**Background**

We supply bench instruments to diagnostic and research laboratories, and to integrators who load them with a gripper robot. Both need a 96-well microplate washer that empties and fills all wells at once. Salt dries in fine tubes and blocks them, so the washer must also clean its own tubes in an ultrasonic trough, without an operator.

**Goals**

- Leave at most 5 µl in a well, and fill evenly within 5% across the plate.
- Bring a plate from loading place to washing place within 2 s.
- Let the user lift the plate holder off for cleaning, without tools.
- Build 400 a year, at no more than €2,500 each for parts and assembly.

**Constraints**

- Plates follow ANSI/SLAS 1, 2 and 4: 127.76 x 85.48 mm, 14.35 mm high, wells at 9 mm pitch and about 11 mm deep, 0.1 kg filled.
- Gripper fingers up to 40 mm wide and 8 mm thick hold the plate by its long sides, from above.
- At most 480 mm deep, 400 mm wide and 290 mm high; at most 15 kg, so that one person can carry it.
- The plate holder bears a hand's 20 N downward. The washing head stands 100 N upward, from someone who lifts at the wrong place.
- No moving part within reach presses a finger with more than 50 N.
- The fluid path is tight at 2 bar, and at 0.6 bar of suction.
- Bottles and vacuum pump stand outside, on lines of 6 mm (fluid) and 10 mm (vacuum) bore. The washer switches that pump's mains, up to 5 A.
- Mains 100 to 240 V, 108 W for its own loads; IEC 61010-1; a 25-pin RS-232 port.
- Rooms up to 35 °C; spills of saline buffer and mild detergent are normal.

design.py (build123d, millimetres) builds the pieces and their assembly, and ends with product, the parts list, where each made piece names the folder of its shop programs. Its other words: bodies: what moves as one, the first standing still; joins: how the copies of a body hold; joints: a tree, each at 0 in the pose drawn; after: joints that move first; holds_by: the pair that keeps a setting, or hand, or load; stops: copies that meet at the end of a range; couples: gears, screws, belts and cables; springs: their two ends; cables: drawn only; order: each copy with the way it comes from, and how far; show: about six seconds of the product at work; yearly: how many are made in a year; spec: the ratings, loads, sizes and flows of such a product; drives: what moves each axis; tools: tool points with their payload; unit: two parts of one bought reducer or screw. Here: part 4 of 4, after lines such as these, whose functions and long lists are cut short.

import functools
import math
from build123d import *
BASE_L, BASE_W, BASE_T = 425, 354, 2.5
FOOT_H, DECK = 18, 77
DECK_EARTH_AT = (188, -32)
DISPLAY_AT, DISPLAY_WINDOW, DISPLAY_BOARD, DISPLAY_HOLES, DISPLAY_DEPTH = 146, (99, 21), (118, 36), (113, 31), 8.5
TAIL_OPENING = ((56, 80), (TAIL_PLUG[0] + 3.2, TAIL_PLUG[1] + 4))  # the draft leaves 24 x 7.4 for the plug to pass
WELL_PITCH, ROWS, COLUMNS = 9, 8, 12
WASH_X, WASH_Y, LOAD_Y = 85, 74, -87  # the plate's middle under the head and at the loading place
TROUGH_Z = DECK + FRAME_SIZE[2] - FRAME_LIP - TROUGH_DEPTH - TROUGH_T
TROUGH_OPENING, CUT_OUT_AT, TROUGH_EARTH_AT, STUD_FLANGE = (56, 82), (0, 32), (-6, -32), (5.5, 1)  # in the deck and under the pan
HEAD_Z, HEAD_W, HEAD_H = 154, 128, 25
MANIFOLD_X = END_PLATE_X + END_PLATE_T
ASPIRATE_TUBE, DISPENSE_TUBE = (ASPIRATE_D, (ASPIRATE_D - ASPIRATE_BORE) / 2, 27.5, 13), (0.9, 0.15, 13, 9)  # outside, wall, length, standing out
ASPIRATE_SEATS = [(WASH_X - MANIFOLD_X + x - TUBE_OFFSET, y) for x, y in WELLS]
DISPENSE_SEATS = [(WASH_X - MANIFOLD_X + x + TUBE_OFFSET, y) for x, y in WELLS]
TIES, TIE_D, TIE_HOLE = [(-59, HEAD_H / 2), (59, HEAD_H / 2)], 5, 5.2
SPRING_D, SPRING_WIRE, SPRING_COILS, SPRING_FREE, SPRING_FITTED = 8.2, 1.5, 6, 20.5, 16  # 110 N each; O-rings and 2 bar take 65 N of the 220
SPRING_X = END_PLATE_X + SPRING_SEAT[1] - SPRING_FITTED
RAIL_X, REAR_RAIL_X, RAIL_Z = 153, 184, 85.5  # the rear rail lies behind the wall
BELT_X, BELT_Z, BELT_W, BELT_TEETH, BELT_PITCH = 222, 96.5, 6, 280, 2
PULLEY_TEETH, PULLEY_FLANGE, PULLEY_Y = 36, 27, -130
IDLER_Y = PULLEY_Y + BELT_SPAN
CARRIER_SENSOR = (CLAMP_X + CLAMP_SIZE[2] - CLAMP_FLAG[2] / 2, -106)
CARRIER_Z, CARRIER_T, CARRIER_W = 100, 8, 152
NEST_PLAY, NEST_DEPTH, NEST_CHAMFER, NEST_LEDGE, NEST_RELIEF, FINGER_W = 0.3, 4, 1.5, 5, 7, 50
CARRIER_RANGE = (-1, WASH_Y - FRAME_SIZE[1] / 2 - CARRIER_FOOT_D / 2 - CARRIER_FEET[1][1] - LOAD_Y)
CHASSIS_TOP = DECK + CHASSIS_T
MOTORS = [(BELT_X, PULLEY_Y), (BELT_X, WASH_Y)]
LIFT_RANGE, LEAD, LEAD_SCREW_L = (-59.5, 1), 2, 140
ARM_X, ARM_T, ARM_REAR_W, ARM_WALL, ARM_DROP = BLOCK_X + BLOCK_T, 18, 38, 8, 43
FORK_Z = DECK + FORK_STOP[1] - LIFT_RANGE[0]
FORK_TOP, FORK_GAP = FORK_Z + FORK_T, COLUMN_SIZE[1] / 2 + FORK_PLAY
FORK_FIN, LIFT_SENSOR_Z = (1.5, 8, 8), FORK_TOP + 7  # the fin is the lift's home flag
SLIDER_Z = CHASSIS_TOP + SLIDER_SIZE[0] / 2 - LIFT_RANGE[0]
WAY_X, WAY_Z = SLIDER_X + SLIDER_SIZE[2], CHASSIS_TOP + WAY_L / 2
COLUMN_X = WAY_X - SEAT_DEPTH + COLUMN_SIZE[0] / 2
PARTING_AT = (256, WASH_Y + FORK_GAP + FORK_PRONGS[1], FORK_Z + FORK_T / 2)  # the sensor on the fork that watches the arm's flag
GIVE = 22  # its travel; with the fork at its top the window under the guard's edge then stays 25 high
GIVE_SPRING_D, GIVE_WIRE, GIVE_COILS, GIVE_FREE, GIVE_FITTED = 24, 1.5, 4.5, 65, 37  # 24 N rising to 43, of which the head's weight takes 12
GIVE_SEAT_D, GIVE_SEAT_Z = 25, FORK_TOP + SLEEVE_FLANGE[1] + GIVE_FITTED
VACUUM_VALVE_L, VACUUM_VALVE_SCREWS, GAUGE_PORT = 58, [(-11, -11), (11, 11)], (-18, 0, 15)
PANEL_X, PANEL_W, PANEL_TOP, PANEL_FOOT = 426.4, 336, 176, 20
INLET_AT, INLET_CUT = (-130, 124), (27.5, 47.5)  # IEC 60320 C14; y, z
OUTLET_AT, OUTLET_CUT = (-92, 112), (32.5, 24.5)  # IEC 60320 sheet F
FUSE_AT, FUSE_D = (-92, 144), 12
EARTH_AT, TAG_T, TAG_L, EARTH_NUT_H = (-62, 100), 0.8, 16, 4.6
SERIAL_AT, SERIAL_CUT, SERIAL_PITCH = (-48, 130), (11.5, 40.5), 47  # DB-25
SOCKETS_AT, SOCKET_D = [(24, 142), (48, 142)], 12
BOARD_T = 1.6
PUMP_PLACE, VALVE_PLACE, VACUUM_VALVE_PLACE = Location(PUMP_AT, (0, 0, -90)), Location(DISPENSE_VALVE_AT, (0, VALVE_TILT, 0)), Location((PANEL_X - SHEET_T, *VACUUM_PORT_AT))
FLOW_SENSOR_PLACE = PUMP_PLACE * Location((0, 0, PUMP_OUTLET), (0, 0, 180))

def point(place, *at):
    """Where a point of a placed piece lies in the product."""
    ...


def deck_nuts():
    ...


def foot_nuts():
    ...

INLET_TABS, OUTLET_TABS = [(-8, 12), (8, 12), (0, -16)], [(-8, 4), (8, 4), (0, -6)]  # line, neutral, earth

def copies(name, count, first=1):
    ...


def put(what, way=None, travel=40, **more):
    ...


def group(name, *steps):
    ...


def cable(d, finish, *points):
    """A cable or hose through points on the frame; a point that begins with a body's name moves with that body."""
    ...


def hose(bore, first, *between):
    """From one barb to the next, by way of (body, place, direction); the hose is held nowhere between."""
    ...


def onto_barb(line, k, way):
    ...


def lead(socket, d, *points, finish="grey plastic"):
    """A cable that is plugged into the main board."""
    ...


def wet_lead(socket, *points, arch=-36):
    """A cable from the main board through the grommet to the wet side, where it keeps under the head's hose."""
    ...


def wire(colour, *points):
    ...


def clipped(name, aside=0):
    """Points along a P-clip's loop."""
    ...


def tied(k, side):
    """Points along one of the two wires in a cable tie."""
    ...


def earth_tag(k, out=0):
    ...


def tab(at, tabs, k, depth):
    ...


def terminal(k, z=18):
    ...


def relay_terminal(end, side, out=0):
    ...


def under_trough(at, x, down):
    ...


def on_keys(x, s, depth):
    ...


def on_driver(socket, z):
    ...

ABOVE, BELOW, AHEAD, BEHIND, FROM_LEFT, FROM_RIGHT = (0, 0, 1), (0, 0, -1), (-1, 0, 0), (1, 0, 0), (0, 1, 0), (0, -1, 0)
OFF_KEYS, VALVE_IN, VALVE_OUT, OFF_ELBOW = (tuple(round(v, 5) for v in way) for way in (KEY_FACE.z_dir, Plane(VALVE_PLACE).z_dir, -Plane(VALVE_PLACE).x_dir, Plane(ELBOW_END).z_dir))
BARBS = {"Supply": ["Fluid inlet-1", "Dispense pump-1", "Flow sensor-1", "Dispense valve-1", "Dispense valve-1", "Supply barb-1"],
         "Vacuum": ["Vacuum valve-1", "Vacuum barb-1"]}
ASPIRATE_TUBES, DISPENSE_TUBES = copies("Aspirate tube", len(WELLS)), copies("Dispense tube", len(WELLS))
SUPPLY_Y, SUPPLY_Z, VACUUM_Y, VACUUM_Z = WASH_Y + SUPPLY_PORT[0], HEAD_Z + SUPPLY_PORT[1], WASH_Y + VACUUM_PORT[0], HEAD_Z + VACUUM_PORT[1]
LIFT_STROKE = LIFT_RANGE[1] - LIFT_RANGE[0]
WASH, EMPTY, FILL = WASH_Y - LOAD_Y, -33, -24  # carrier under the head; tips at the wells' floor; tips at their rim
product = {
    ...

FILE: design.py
    "bodies": {
        "frame": ["Base-1"],
        "carrier": ["Transport-1", *copies("Bush", 3), "Belt clamp-1", *copies("Belt clamp screw", 2), "Carrier-1", "Drive pin-1", *copies("Carrier guide", 2),
                    *copies("Carrier foot", 2), *copies("Levelling nut", 2), *copies("Carrier foot screw", 2), *copies("Carrier screw", 4), "Microplate-1"],
        "fork": ["Lift fork-1", "Lead nut-1", *copies("Lead nut screw", 4), "Parting sensor-1", *copies("Parting sensor screw", 2)],
        "sleeve": ["Lift sleeve-1", "Lift spring-1", "Sleeve circlip-1"],
        "head": ["Lift arm-1", "Lift slider-1", *copies("Slider screw", 4), "Lift flag-1", *copies("Flag screw", 2), *copies("Head dowel", 2), "Head block-1", "Head levelling screw-1",
                 *copies("Head pin", 2), *copies("Head bolt washer", 2), *copies("Head bolt lock washer", 2), *copies("Head bolt", 2), "Supply barb-1", "Vacuum barb-1", "Manifold-1",
                 "Manifold cap-1", "Supply O-ring-1", "Vacuum O-ring-1", *ASPIRATE_TUBES, *DISPENSE_TUBES, *copies("Channel plug", COLUMNS), "End plate-1", *copies("Head spring", 2),
                 *copies("Head washer", 2), *copies("Head screw", 2), "Supply hose end-6", "Supply hose clip-6", "Vacuum hose end-2", "Vacuum hose clip-2"],
        "pulley": ["Carrier motor shaft-1", "Pulley-1", "Pulley set screws-1"],
        "idler": ["Idler wheel-1", *copies("Idler outer ring", 2)],
        "lead screw": ["Lead screw-1"],
    },
    "joins": [
        # Nuts, studs and standoffs in sheet and plate are self-clinching: metal flows into their undercut
        *[[part, host, "press"] for host, parts in {
            "Base-1": copies("Deck nut", 12) + copies("Foot nut", 9) + copies("Shield nut", 2) + ["Deck earth stud-1"],
            "Guard-1": copies("Guard nut", 2) + copies("Valve nut", 2) + copies("Main standoff", 6) + ["Clip nut-1"], "Chassis-1": copies("Driver standoff", 4) + copies("Fork stop", 2),
            "Rear panel-1": copies("Panel nut", 6) + ["Earth stud-1"], "Pin block-1": ["Datum pin-1"], "Transport-1": copies("Bush", 3),
            "Carrier-1": ["Drive pin-1"], "Idler wheel-1": copies("Idler outer ring", 2), "Lift column-1": copies("Column dowel", 2),
            "Lift arm-1": copies("Head dowel", 2), "Head block-1": copies("Head pin", 2) + ["Supply barb-1", "Vacuum barb-1"],
            "Manifold-1": copies("Channel plug", COLUMNS) + ASPIRATE_TUBES}.items() for part in parts],  # the tubes are pressed a column at a time, from a jig that guides them and sets their height
        *[[needle, "Manifold-1", "glue"] for needle in ASPIRATE_TUBES + DISPENSE_TUBES],  # epoxy, set to height in a jig
        ["Front glide strip-1", "Base-1", "glue"], ["Middle glide strip-1", "Base-1", "glue"], ["Keypad-1", "Shroud-1", "glue"],
        ["Trough gasket-1", "Base-1", "glue"], ["Bridge pad-1", "Chassis-1", "glue"],  # all five are self-adhesive
        ["Transducer-1", "Trough-1", "glue"], ["Trough cut-out-1", "Trough-1", "glue"],  # epoxy, cured under pressure
        ["Trough earth stud-1", "Trough-1", "weld"],  # by capacitor discharge
        ["Manifold cap-1", "Manifold-1", "glue"], ["Drain pipe-1", "Drip tray-1", "glue"],  # solvent cement
        ["Mains inlet-1", "Rear panel-1", "snap"], ["Pump outlet-1", "Rear panel-1", "snap"], ["Grommet-1", "Guard-1", "snap"], ["Cable bushing-1", "Chassis-1", "snap"],
        ["Sleeve circlip-1", "Lift sleeve-1", "snap"],
        *[join for line, barbs in BARBS.items() for k, barb in enumerate(barbs, 1)
          for join in ([f"{line} hose end-{k}", barb, "press"], [f"{line} hose clip-{k}", f"{line} hose end-{k}", "crimp"])],
        ["Microplate-1", "Carrier-1", "rests"],
    ],
    "joints": [
        {"name": "carrier", "type": "slide", "on": "frame", "moves": "carrier", "at": [RAIL_X, LOAD_Y, RAIL_Z], "axis": [0, 1, 0], "range": list(CARRIER_RANGE)},
        {"name": "lift", "type": "slide", "on": "frame", "moves": "fork", "at": [*MOTORS[1], FORK_Z], "axis": [0, 0, 1], "range": list(LIFT_RANGE)},  # below the wells' floor only with the carrier at the loading place
        {"name": "relief", "type": "slide", "on": "fork", "moves": "sleeve", "at": [*MOTORS[1], FORK_TOP], "axis": [0, 0, 1], "range": [0, LIFT_STROKE], "after": {"lift": LIFT_RANGE[0]},
         "holds_by": "load"},  # what lies under the tubes lifts the head off the fork, and it falls back
        {"name": "overload", "type": "slide", "on": "sleeve", "moves": "head", "at": [WAY_X - 5, WASH_Y, SLIDER_Z], "axis": [0, 0, 1], "range": [-GIVE, 0]},  # what lies over the arm holds the head back against its spring
        {"name": "pulley", "type": "hinge", "on": "frame", "moves": "pulley", "at": [*MOTORS[0], DECK], "axis": [0, 0, 1]},
        {"name": "idler", "type": "hinge", "on": "frame", "moves": "idler", "at": [BELT_X, IDLER_Y, BELT_Z], "axis": [0, 0, 1]},
        {"name": "lead screw", "type": "hinge", "on": "frame", "moves": "lead screw", "at": [*MOTORS[1], DECK], "axis": [0, 0, 1]},
    ],
    "stops": [
        {"joint": "carrier", "at": CARRIER_RANGE[0], "between": ["Carrier-1", "Datum pin-1"]},
        {"joint": "carrier", "at": CARRIER_RANGE[1], "between": ["Carrier foot-2", "Trough frame-1"]},
        {"joint": "lift", "at": LIFT_RANGE[0], "between": ["Lift fork-1", "Fork stop-1"]},
        {"joint": "lift", "at": LIFT_RANGE[1], "between": ["Lift sleeve-1", "Lift stop-1"]},
        {"joint": "relief", "at": 0, "between": ["Lift sleeve-1", "Lift fork-1"]},
        {"joint": "relief", "at": LIFT_STROKE, "between": ["Lift sleeve-1", "Lift stop-1"]},
        {"joint": "overload", "at": -GIVE, "between": ["Lift arm-1", "Lift fork-1"]},
        {"joint": "overload", "at": 0, "between": ["Lift arm-1", "Sleeve circlip-1"]},
    ],
    "couples": [
        {"follows": "pulley", "drive": "carrier", "ratio": -360 / (PULLEY_TEETH * BELT_PITCH), "between": ["Pulley-1", "Belt clamp-1"], "belt": "Belt-1"},
        {"follows": "idler", "drive": "pulley", "between": ["Idler wheel-1", "Pulley-1"], "belt": "Belt-1"},
        {"follows": "lead screw", "drive": "lift", "ratio": -360 / LEAD, "between": ["Lead screw-1", "Lead nut-1"], "unit": True},
    ],
    "springs": [
        *[{"copy": spring, "from": ["head", [SPRING_X, WASH_Y + y, HEAD_Z + z]], "to": ["head", [SPRING_X + SPRING_FITTED, WASH_Y + y, HEAD_Z + z]]}
          for spring, (y, z) in zip(copies("Head spring", 2), TIES)],  # from the washer to the end plate's seat
        {"copy": "Lift spring-1", "from": ["sleeve", [*MOTORS[1], GIVE_SEAT_Z - GIVE_FITTED]], "to": ["head", [*MOTORS[1], GIVE_SEAT_Z]]},
    ],
    "drives": [
        {"joint": "carrier", "by": ["Carrier motor stator-1", "Carrier motor shaft-1"], "rated": 18, "peak": 26, "speed": 150, "brake": False},
        {"joint": "lift", "by": ["Lift motor stator-1", "Lead screw-1"], "rated": 100, "peak": 200, "speed": 20, "brake": False},
    ],
    "tools": [
        {"on": "Carrier-1", "at": [WASH_X, LOAD_Y, CARRIER_Z + CARRIER_T - NEST_DEPTH], "payload_kg": 0.1},
        {"on": "Manifold-1", "at": [WASH_X, WASH_Y, HEAD_Z - ASPIRATE_TUBE[3]], "payload_kg": 0.1},
    ],

    # Rails: mains 100-240 V, 8 A, from the switched and fused inlet; its switch cuts everything.
    #   Mains 5 A: inlet, pump fuse, solid state relay, pump outlet. Earth: inlet, the panel's stud, and from it supply, outlet and base;
    #   from the base's stud, the trough. The 24 V's minus is bonded to earth at the supply.
    #   24 V 4.5 A: power supply to the main board's "power" socket, behind a 5 A fuse.
    #   5 V 0.5 A: step-down module on the main board, for processor, display, sensors and serial port.
    # Loads, each on the main board's socket of its name:
    #   carrier motor, lift motor: a TMC2226 stage each, 24 V, 1.2 A a phase; no brake or encoder. The keypad's stop key
    #   raises an interrupt that takes the enable line from both stages and switches pump, valves and relay off.
    #   The lift homes on the fork's own flag. The parting sensor conducts only while the head sits on the fork: when the head lands on something,
    #   is lifted or is held back, or the lead breaks, the processor stops lift, carrier and pump, and backs the lift off. The stage also reports a stall.
    #   pump 1.25 A, dispense valve 0.2 A, vacuum valve 0.33 A, relay 12 mA: a low-side MOSFET with its diode each.
    #   carrier home, lift home, parting, flow (with fluid), vacuum, waste: 5 V inputs. valve module: 24 V and two select lines.
    #   ultrasonic: 24 V 1.5 A, an enable line and a report line to the ultrasonic board, whose bridge (5 A limit), transformer and choke give the transducer 30 W.
    #   Its own controller sweeps 45 to 55 kHz, holds the power that it measures, and reports it. Its 24 V passes through the trough's cut-out, which opens at 50 C, wet or dry.
    #   keypad: 5 x 5 matrix. display: four-bit bus. serial: RS-232.
    # Plugs: JST XH for loads and the serial line, JST PH for what runs on 5 V; only sockets with the same pin-out have the same number of ways.
    "cables": [
        hose(6, 0, ("frame", (340, 21, 118), (-1, 0, 0.15)), ("frame", (316, 29, 125), (-0.68, 0.7, 0.2))),
        hose(6, 2, ("frame", (320, 77, 219), (0.52, -0.4, 0.75)), ("frame", (352, 52, 232), (0.8, -0.6, 0)), ("frame", (385, 30, 219), (0.6, -0.35, -0.72))),
        hose(6, 4, ("head", (275, 32, 220), (-1, 0.08, -0.2))),  # 197 between the barbs; its arch sinks with the head, which takes 189 at its lowest
        hose(10, 0, ("frame", (285, 160, 167), (-1, -0.2, 0.25))),  # 184 between the barbs; the valve lies at half the stroke, so both its ends take the same length
        wire("brown", tab(INLET_AT, INLET_TABS, 0, 32), (379, -142, 135), *tied(0, -1), terminal(0, 23), terminal(0)),
        wire("blue", tab(INLET_AT, INLET_TABS, 1, 32), (378, -135, 135), *tied(0, 1), terminal(1, 23), terminal(1)),
        wire("green", tab(INLET_AT, INLET_TABS, 2, 32), (385, -116, 98), (387, -84, 93), (404, -74, 100), (408, -71, 122), (414, -66, 132), earth_tag(0, 6), earth_tag(0)),
        wire("green", earth_tag(1), earth_tag(1, 6), (406, -16, 94), (384, -6, 90), (320, -6, 90), (278, -20, 104), (259.5, -33, 90), (259.5, -33, 72),
             (240, -33, 60), (DECK_EARTH_AT[0] + 26, DECK_EARTH_AT[1], 70), (DECK_EARTH_AT[0] + TAG_L, DECK_EARTH_AT[1], DECK - BASE_T - 2.5)),
        wire("green", (DECK_EARTH_AT[0] - TAG_L, DECK_EARTH_AT[1], DECK - BASE_T - 3.3), (160, -30, 69), (136, 0, 62), (116, 35, 66), under_trough(TROUGH_EARTH_AT, TAG_L + 8, 6), under_trough(TROUGH_EARTH_AT, TAG_L, 4.3)),
        wire("green", terminal(2), terminal(2, 24), terminal(3, 32), terminal(4, 24), terminal(4)),
        wire("green", earth_tag(2), earth_tag(2, 5), (404, -67, 126), (390, -70, 114), (386, -82, 103), tab(OUTLET_AT, OUTLET_TABS, 2, 30)),
        wire("green", earth_tag(3), earth_tag(3, 4), (406, -58, 130), (392, -84, 130), (384, -114, 128), terminal(2, 32), terminal(2)),
        wire("brown", tab(INLET_AT, INLET_TABS, 0, 32), (384, -128, 140), *tied(1, 1)[::-1], (387, -97, 143), (PANEL_X - 32, *FUSE_AT)),
        wire("blue", tab(INLET_AT, INLET_TABS, 1, 32), *tied(1, -1)[::-1], (387, -96, 136), (386, -86, 124), tab(OUTLET_AT, OUTLET_TABS, 1, 30)),
        wire("brown", relay_terminal(1, -1), relay_terminal(1, -1, 9), (397.5, -51, 106), *tied(2, 1), (399, -76, 114), (402, -76, 136), (PANEL_X - 22, FUSE_AT[0] + FUSE_D / 2, FUSE_AT[1])),
        wire("black", relay_terminal(1, 1), relay_terminal(1, 1, 5), *clipped("Mains")[1:3], (410, -28, 104.7), (405, -49, 105), *tied(2, -1), (399, -77, 105), (387, -87, 111), (387, -97, 114.5), tab(OUTLET_AT, OUTLET_TABS, 0, 30)),
        lead("power", 4.5, (383, -32, 133), (362, -33, 130), *clipped("Power"), (333, -62, 129), (342, -86, 129), (360, -99, 126), terminal(5, 26), terminal(5), finish="red plastic"),
        lead("relay", 2.8, (378, -29, 119), (350, -25, 116), (326, -24, 115), (313, -34, 110), relay_terminal(-1, -1, 14), relay_terminal(-1, -1, 7), relay_terminal(-1, -1)),
        lead("serial", 3.5, (392, -36, 176), (396, -48, 148), (408, *SERIAL_AT), (PANEL_X - 8, *SERIAL_AT)),
        lead("keypad", 1, (300, -24, 197), (282, -15, 192), *clipped("Ribbon", 1)[::-1], (250, -14, 180), (258, -60, 146), (262, -118, 134), *[on_keys(*TAIL_OPENING[0], depth) for depth in (40, 20, 0)]),
        lead("display", 1, (350, -27, 199), (300, -27, 200), (281, -16, 195), *clipped("Ribbon", -1)[::-1], (249, -16, 184), (268, -60, 152), (300, -84, 146), (318, -66, 164),
             on_keys(-38, DISPLAY_AT, 34), on_keys(-38, DISPLAY_AT, 16)),  # beyond the clip both have slack to lift the shroud, and too little to reach the mains
        lead("carrier home", 2.8, (299, -33, 121), (284, -46, 123), (264, -51, 122), (246, -54, 118), (237, -66, 109), (237, -80, 94), (237, -95, 86), (CARRIER_SENSOR[0] + 12, CARRIER_SENSOR[1], CHASSIS_TOP + 2)),
        lead("carrier motor", 3.5, (312, -38, 120), (278, -38, 112), (264, -37, 88), (264, -37, 72), (272, -70, 48), (270, -116, 42), (248, PULLEY_Y, 42)),
        lead("lift motor", 3.5, (348, -24, 122), (320, -22, 125), (282, -27, 122), (263, -28, 106), (262, -27, 90), (262, -27, 72), (270, 10, 48), (270, 60, 42), (248, WASH_Y, 42)),
        lead("ultrasonic", 3.5, (366, -38, 124), (350, -46, 138), (328, -40, 140), (286, -34, 130), (268, -32, 90), (268, -32, 66), (278, -28, 44), on_driver("control", 14), on_driver("control", BOARD_T)),
        cable(3.5, "grey plastic", on_driver("transducer", BOARD_T), on_driver("transducer", 14), (274, -38, 34), (220, -6, 30), (160, 52, 42), (128, WASH_Y, TROUGH_Z - 25), (WASH_X + 25, WASH_Y, TROUGH_Z - 25)),
        cable(3.5, "grey plastic", on_driver("cut-out", BOARD_T), on_driver("cut-out", 14), (296, -14, 36), (226, 12, 30), (162, 72, 33), (116, 102, 38), under_trough(CUT_OUT_AT, 6, 32), under_trough(CUT_OUT_AT, 6, 20)),
        wet_lead("dispense valve", (332, 40, 156), (338, 54, 178), point(VALVE_PLACE, -29, 31, 0), point(VALVE_PLACE, -19, 31, 0)),
        wet_lead("vacuum valve", (334, 46, 152), (338, 95, 170), (342, 128, 180), point(VACUUM_VALVE_PLACE, -VACUUM_VALVE_L - 6, 0, 40)),
        wet_lead("pump", (338, 42, 148), (350, 76, 162), (370, 86, 178), point(PUMP_PLACE, 0, 75, 40), point(PUMP_PLACE, 0, 75, 28)),
        wet_lead("flow", (320, 40, 148), point(FLOW_SENSOR_PLACE, -26, 0, 12), point(FLOW_SENSOR_PLACE, -12, 0, 12)),
        wet_lead("vacuum", (336, 44, 148), (346, 92, 180), (382, 112, 208), point(VACUUM_VALVE_PLACE * Pos(*GAUGE_PORT), -2, -2, 48), point(VACUUM_VALVE_PLACE * Pos(*GAUGE_PORT), 0, 0, 32)),
        wet_lead("waste", (360, 24, 141), (396, *SOCKETS_AT[0]), (PANEL_X - 12, *SOCKETS_AT[0])),
        wet_lead("valve module", (360, 38, 141), (396, *SOCKETS_AT[1]), (PANEL_X - 12, *SOCKETS_AT[1])),
        wet_lead("lift home", (322, 40, 154), (304, 56, 180), (296, 72, 190), (295, 92, 184), (COLUMN_X + 12, 96, LIFT_SENSOR_Z)),
        wet_lead("parting", (326, 42, 162), (308, 58, 196), (299, 82, 218), (288, 96, 220), *clipped("Parting")[::-1], (290, 106, 184), (308, 116, 162), (300, 118, 138),
                 ("fork", 279, 110, 164), ("fork", PARTING_AT[0] + 12, PARTING_AT[1] + 1.6, PARTING_AT[2]), arch=-48),  # its loop hangs to half the stroke
    ],
    # Screws in or near the motors, pulley, idler, lift and pump go in with medium threadlocker.
    # The chassis on the deck, the tray and the dam on the chassis and against each other, the guard's feet and the pump's mounts on the tray,
    # and the trough's flange in its frame are bedded in silicone sealant.
    "order": [
        put("Base-1"),
        put([f"Deck nut-{k}" for k, (x, _) in enumerate(deck_nuts(), 1) if x < BASE_L / 2], path=[[0, 0, -10], [20, 0, 0], [0, 0, -60]]),
        put([f"Deck nut-{k}" for k, (x, _) in enumerate(deck_nuts(), 1) if x > BASE_L / 2], path=[[0, 0, -10], [-20, 0, 0], [0, 0, -60]]),
        put([f"Foot nut-{k}" for k, (x, _) in enumerate(foot_nuts(), 1) if x < BASE_L / 2], path=[[0, 0, 6], [30, 0, 0], [0, 0, -30]]),
        put([f"Foot nut-{k}" for k, (x, _) in enumerate(foot_nuts(), 1) if x > BASE_L / 2], path=[[0, 0, 6], [-30, 0, 0], [0, 0, -30]]),
        put("Deck earth stud-1", ABOVE),
        put("Deck earth tag-1", BELOW, 80),
        put("Deck earth tag-2", BELOW, 80),
        put("Deck earth nut-1", BELOW, 80),
        put(copies("Shield nut", 2), path=[[45, 0, 0], [0, 0, -60]]),
        put(["Front glide strip-1", "Middle glide strip-1"], ABOVE),
        group("pin block", put("Pin block-1"), put("Datum pin-1", ABOVE)),
        put("@pin block", ABOVE),
        put(copies("Pin block screw", 2), BELOW, 80),
        group("chassis",
              put("Chassis-1"),
              put(copies("Driver standoff", 4), ABOVE),
              put("Cable bushing-1", ABOVE),
              put(["Carrier motor caps-1", "Carrier motor stator-1", "Carrier motor shaft-1"], BELOW),
              put(["Lift motor caps-1", "Lift motor stator-1", "Lead screw-1"], BELOW, 160),
              put(copies("Motor screw", 8), ABOVE, 160),
              put(copies("Fork stop", 2), ABOVE, 160),
              put(["Pulley-1", "Pulley set screws-1"], ABOVE),
              put("Home sensor-1", ABOVE),
              put(copies("Carrier sensor screw", 2), ABOVE),
              group("column",
                    put("Lift column-1"),
                    put(copies("Column dowel", 2), BELOW),
                    put("Lift rail-1", AHEAD),
                    put(copies("Lift rail screw", 3), AHEAD)),
              put("@column", ABOVE, 160),
              put(copies("Column screw", 2), BELOW, 70),
              group("fork",
                    put("Lift fork-1"),
                    put("Lead nut-1", BELOW),
                    put(copies("Lead nut screw", 4), BELOW),
                    put("Parting sensor-1", FROM_LEFT),
                    put(copies("Parting sensor screw", 2), FROM_LEFT)),
              put("@fork", ABOVE, 70),  # drawn down by turning the lead screw
              put("Home sensor-2", ABOVE, 60),
              put(copies("Lift sensor screw", 2), FROM_LEFT, 90),
              put("Parting clip-1", FROM_LEFT, 90),
              put("Clip screw-4", FROM_LEFT, 90),
              group("arm",
                    put("Lift arm-1"),
                    put(copies("Head dowel", 2), AHEAD),
                    put("Lift slider-1", BEHIND),
                    put(copies("Slider screw", 4), AHEAD, 100),
                    put("Lift spring-1", BELOW, 70),
                    put("Lift sleeve-1", BELOW, 70),
                    put("Sleeve circlip-1", ABOVE)),
              put("@arm", ABOVE, 90),  # the slider runs from its plastic keeper on to the rail
              put("Lift stop-1", ABOVE),
              put(copies("Lift stop screw", 2), ABOVE),
              put("Lift flag-1", FROM_LEFT, 100),
              put(copies("Flag screw", 2), ABOVE),
              group("idler",
                    put("Idler wheel-1"),
                    put(["Idler inner ring-2", "Idler outer ring-2"], BELOW),
                    put(["Idler inner ring-1", "Idler outer ring-1"], BELOW),
                    put("Idler slide-1", BELOW),
                    put("Idler axle-1", ABOVE)),
              put("@idler", FROM_LEFT, 90),
              put(copies("Idler washer", 2), ABOVE, 150),
              put(copies("Idler screw", 2), ABOVE, 150),
              put(["Pump relay-1", "Relay cover-1"], ABOVE),
              put(["Relay screw-1", "Mains post-1"], ABOVE),
              put("Mains clip-1", ABOVE),
              put("Clip screw-1", ABOVE),
              put("Bridge pad-1", BELOW),
              put("Ultrasonic board-1", BELOW),
              put(copies("Ultrasonic board screw", 4), BELOW)),
        put("@chassis", ABOVE, 80),
        put(copies("Chassis washer", 4), ABOVE, 160),
        put(copies("Chassis screw", 4), ABOVE, 160),
        put(copies("Rail post", 4), ABOVE),
        group("transport",
              put("Transport-1"),
              put(["Bush-1", "Bush-3"], FROM_LEFT, 60),
              put("Bush-2", FROM_RIGHT),
              put(copies("Rail", 2), FROM_LEFT, 240),
              put("Carrier guide-1", FROM_RIGHT, 50),
              put("Carrier guide-2", FROM_LEFT, 230)),
        put("@transport", path=[[0, 0, 30], [-200, 0, 0]]),
        put(copies("Rail washer", 4), ABOVE),
        put(copies("Rail screw", 4), ABOVE),
        put("Belt clamp-1", ABOVE, 150),
        put("Belt-1", in_place="wound"),  # threaded round both wheels, clamped, then tensioned with the idler's slide
        put(copies("Belt clamp screw", 2), path=[[12, 0, 0], [0, 0, 150]]),
        put("Trough gasket-1", ABOVE),
        group("trough",
              put("Trough-1"),
              *[put(f"Trough earth {part}-1", BELOW) for part in ("stud", "washer", "tag", "nut")],
              put(["Transducer-1", "Trough cut-out-1"], BELOW)),
        put("@trough", ABOVE, 70),
        put("Trough frame-1", ABOVE),
        put(copies("Trough screw", 4), ABOVE),
        group("tray", put("Drip tray-1"), put("Drain pipe-1", BELOW)),
        put("@tray", path=[[0, 0, 68], [50, 0, 0], [0, 0, 150]]),
        put("Dam-1", ABOVE, 160),
        put(copies("Dam screw", 3), ABOVE, 160),
        group("guard",
              put("Guard-1"),
              put(copies("Guard nut", 2), BEHIND, 250),
              put(copies("Valve nut", 2), FROM_RIGHT),
              put(copies("Main standoff", 6) + ["Clip nut-1"], FROM_LEFT, 30),
              put("Grommet-1", FROM_RIGHT)),
        put("@guard", path=[[0, 0, 26], [-28, 0, 0], [0, 0, 130]]),
        put(copies("Guard screw", 2) + copies("Tray screw", 3), ABOVE, 160),
        put(copies("Pump mount", 4), ABOVE, 160),
        group("pump", put("Dispense pump-1"), put("Flow sensor-1", ABOVE), *onto_barb("Supply", 2, FROM_RIGHT), *onto_barb("Supply", 3, ABOVE)),
        put("@pump", ABOVE, 150),
        put(copies("Pump screw", 4), ABOVE, 150),
        group("dispense valve", put("Dispense valve-1"), *onto_barb("Supply", 4, VALVE_IN), *onto_barb("Supply", 5, VALVE_OUT)),
        put("@dispense valve", ABOVE, 80),
        put(copies("Dispense valve screw", 2), FROM_LEFT, 180),
        put("Main board-1", FROM_RIGHT, 200),
        put(copies("Main board screw", 6), FROM_RIGHT, 200),
        put("Power post-1", ABOVE, 150),
        put("Power clip-1", ABOVE, 150),
        put("Clip screw-2", ABOVE, 150),
        put("Ribbon clip-1", FROM_RIGHT, 200),
        put("Clip screw-3", FROM_RIGHT, 200),
        put(copies("Supply spacer", 4), ABOVE, 150),
        put("Power supply-1", ABOVE, 150),
        put(copies("Supply lock washer", 4), BELOW, 80),
        put(copies("Supply screw", 4), BELOW, 80),
        group("rear panel",
              put("Rear panel-1"),
              put(copies("Panel nut", 6), AHEAD),
              put("Earth stud-1", BEHIND),
              *[put(part, AHEAD) for part in ("Earth tag-1", "Earth nut-1", *copies("Earth tag", 3, 2), "Earth nut-2")],  # the inlet's earth has a nut of its own
              put(["Mains inlet-1", "Pump outlet-1", "Pump fuse-1", "Serial plug-1", "Waste sensor socket-1", "Valve module socket-1", "Fluid inlet-1"], BEHIND, 50),
              put(copies("Jack screw", 2), BEHIND),
              put(copies("Socket nut", 3) + ["Coupling nut-1"] + copies("Jack screw nut", 2), AHEAD),
              *onto_barb("Supply", 1, AHEAD),
              group("vacuum valve", put("Vacuum valve-1"), put("Vacuum switch-1", ABOVE, 60), *onto_barb("Vacuum", 1, OFF_ELBOW)),
              put("@vacuum valve", AHEAD),
              put(copies("Vacuum valve screw", 2), BEHIND),
              put("Vacuum port-1", BEHIND)),
        put("@rear panel", BEHIND, 90),
        put(copies("Panel screw", 3), ABOVE, 150),
        put(copies("Cable tie", 3), in_place="tied"),
        put("Shipping bracket-1", BEHIND),
        put(copies("Shipping screw", 2), BEHIND),
        group("head block",
              put("Head block-1"),
              put(["Supply barb-1", "Vacuum barb-1", *copies("Head pin", 2)], AHEAD, 60),
              *onto_barb("Supply", 6, BEHIND), *onto_barb("Vacuum", 2, BEHIND)),
        put("@head block", AHEAD, 180),
        put("Head levelling screw-1", ABOVE),  # set with the head bolts eased, until the tubes' tips lie level across the plate
        put(copies("Head bolt washer", 2), AHEAD, 180),
        put(copies("Head bolt lock washer", 2), AHEAD, 180),
        put(copies("Head bolt", 2), AHEAD, 180),
        group("shroud",
              put("Shroud-1"),
              put("Display-1", [-v for v in OFF_KEYS], 200),
              put(copies("Display screw", 4), [-v for v in OFF_KEYS], 200),
              put(["Keypad-1", "Keypad window-1"], OFF_KEYS, 120)),
        put("@shroud", ABOVE, 180),
        put(copies("Hood screw", 2), AHEAD, 190),
        put(copies("Shroud screw", 4), BEHIND),
        put("Bottom plate-1", BELOW),
        put(copies("Bottom screw", 4), BELOW),
        put(copies("Foot", 3) + copies("Bumper", 2), BELOW),
        put(copies("Foot screw", 5), BELOW),
        group("manifold",
              put("Manifold-1"),
              put(ASPIRATE_TUBES, BELOW),  # each open supply channel is then held at 3 bar in a test clamp; a tube that leaks is drawn and renewed before it is glued
              put(DISPENSE_TUBES, BELOW),  # then flushed from both ends
              put("Manifold cap-1", BEHIND),  # then tested again for leaks between supply and vacuum
              put(copies("Channel plug", COLUMNS), AHEAD),
              put(["Supply O-ring-1", "Vacuum O-ring-1"], BEHIND)),
        put("@manifold", AHEAD, 170),
        put("End plate-1", AHEAD, 50),
        put(copies("Head spring", 2), AHEAD),
        put(copies("Head washer", 2), AHEAD),
        put(copies("Head screw", 2), AHEAD, 170),
        group("carrier",
              put("Carrier-1"),
              put("Drive pin-1", ABOVE),
              put(copies("Carrier foot screw", 2), ABOVE),
              put(copies("Levelling nut", 2), BELOW),
              put(copies("Carrier foot", 2), BELOW)),
        put("@carrier", ABOVE, 190),
        put(copies("Carrier screw", 4), ABOVE, 170),
        put("Microplate-1", ABOVE, 170),
    ],
    "show": [
        {"move": {"carrier": WASH}, "seconds": 1.2},
        {"move": {"lift": EMPTY}, "seconds": 1.2},
        {"move": {"carrier": WASH + 1.4}, "seconds": 0.2},
        {"move": {"carrier": WASH, "lift": FILL}, "seconds": 0.5},
        {"move": {"lift": 0}, "seconds": 0.9},
        {"move": {"carrier": 0}, "seconds": 1.2},
        {"move": {"lift": LIFT_RANGE[0] + 1}, "seconds": 1.6},
    ],
    "spec": {
        "size": [432, 356, 254], "grams": 13500, "volts": 230, "watts": 108,
        "flows": [{"of": "water", "bar": 2, "in": [ARM_X + 19, SUPPLY_Y, SUPPLY_Z], "bore": 0.5,
                   "out": [MANIFOLD_X + DISPENSE_SEATS[0][0], WASH_Y + DISPENSE_SEATS[0][1], HEAD_Z - DISPENSE_TUBE[3] + 0.5]},
                  {"of": "water", "bar": 0.6, "out": [ARM_X + 19, VACUUM_Y, VACUUM_Z], "bore": 0.9,
                   "in": [MANIFOLD_X + ASPIRATE_SEATS[0][0], WASH_Y + ASPIRATE_SEATS[0][1], HEAD_Z - ASPIRATE_TUBE[3] + 0.5]}],
        "loads": [{"on": "Carrier-1", "newtons": 20, "way": [0, 0, -1], "at": [WASH_X, LOAD_Y, CARRIER_Z + NEST_DEPTH]},
                  {"on": "Manifold-1", "newtons": 100, "way": [0, 0, 1], "at": [WASH_X, WASH_Y, HEAD_Z]}],
    },
}
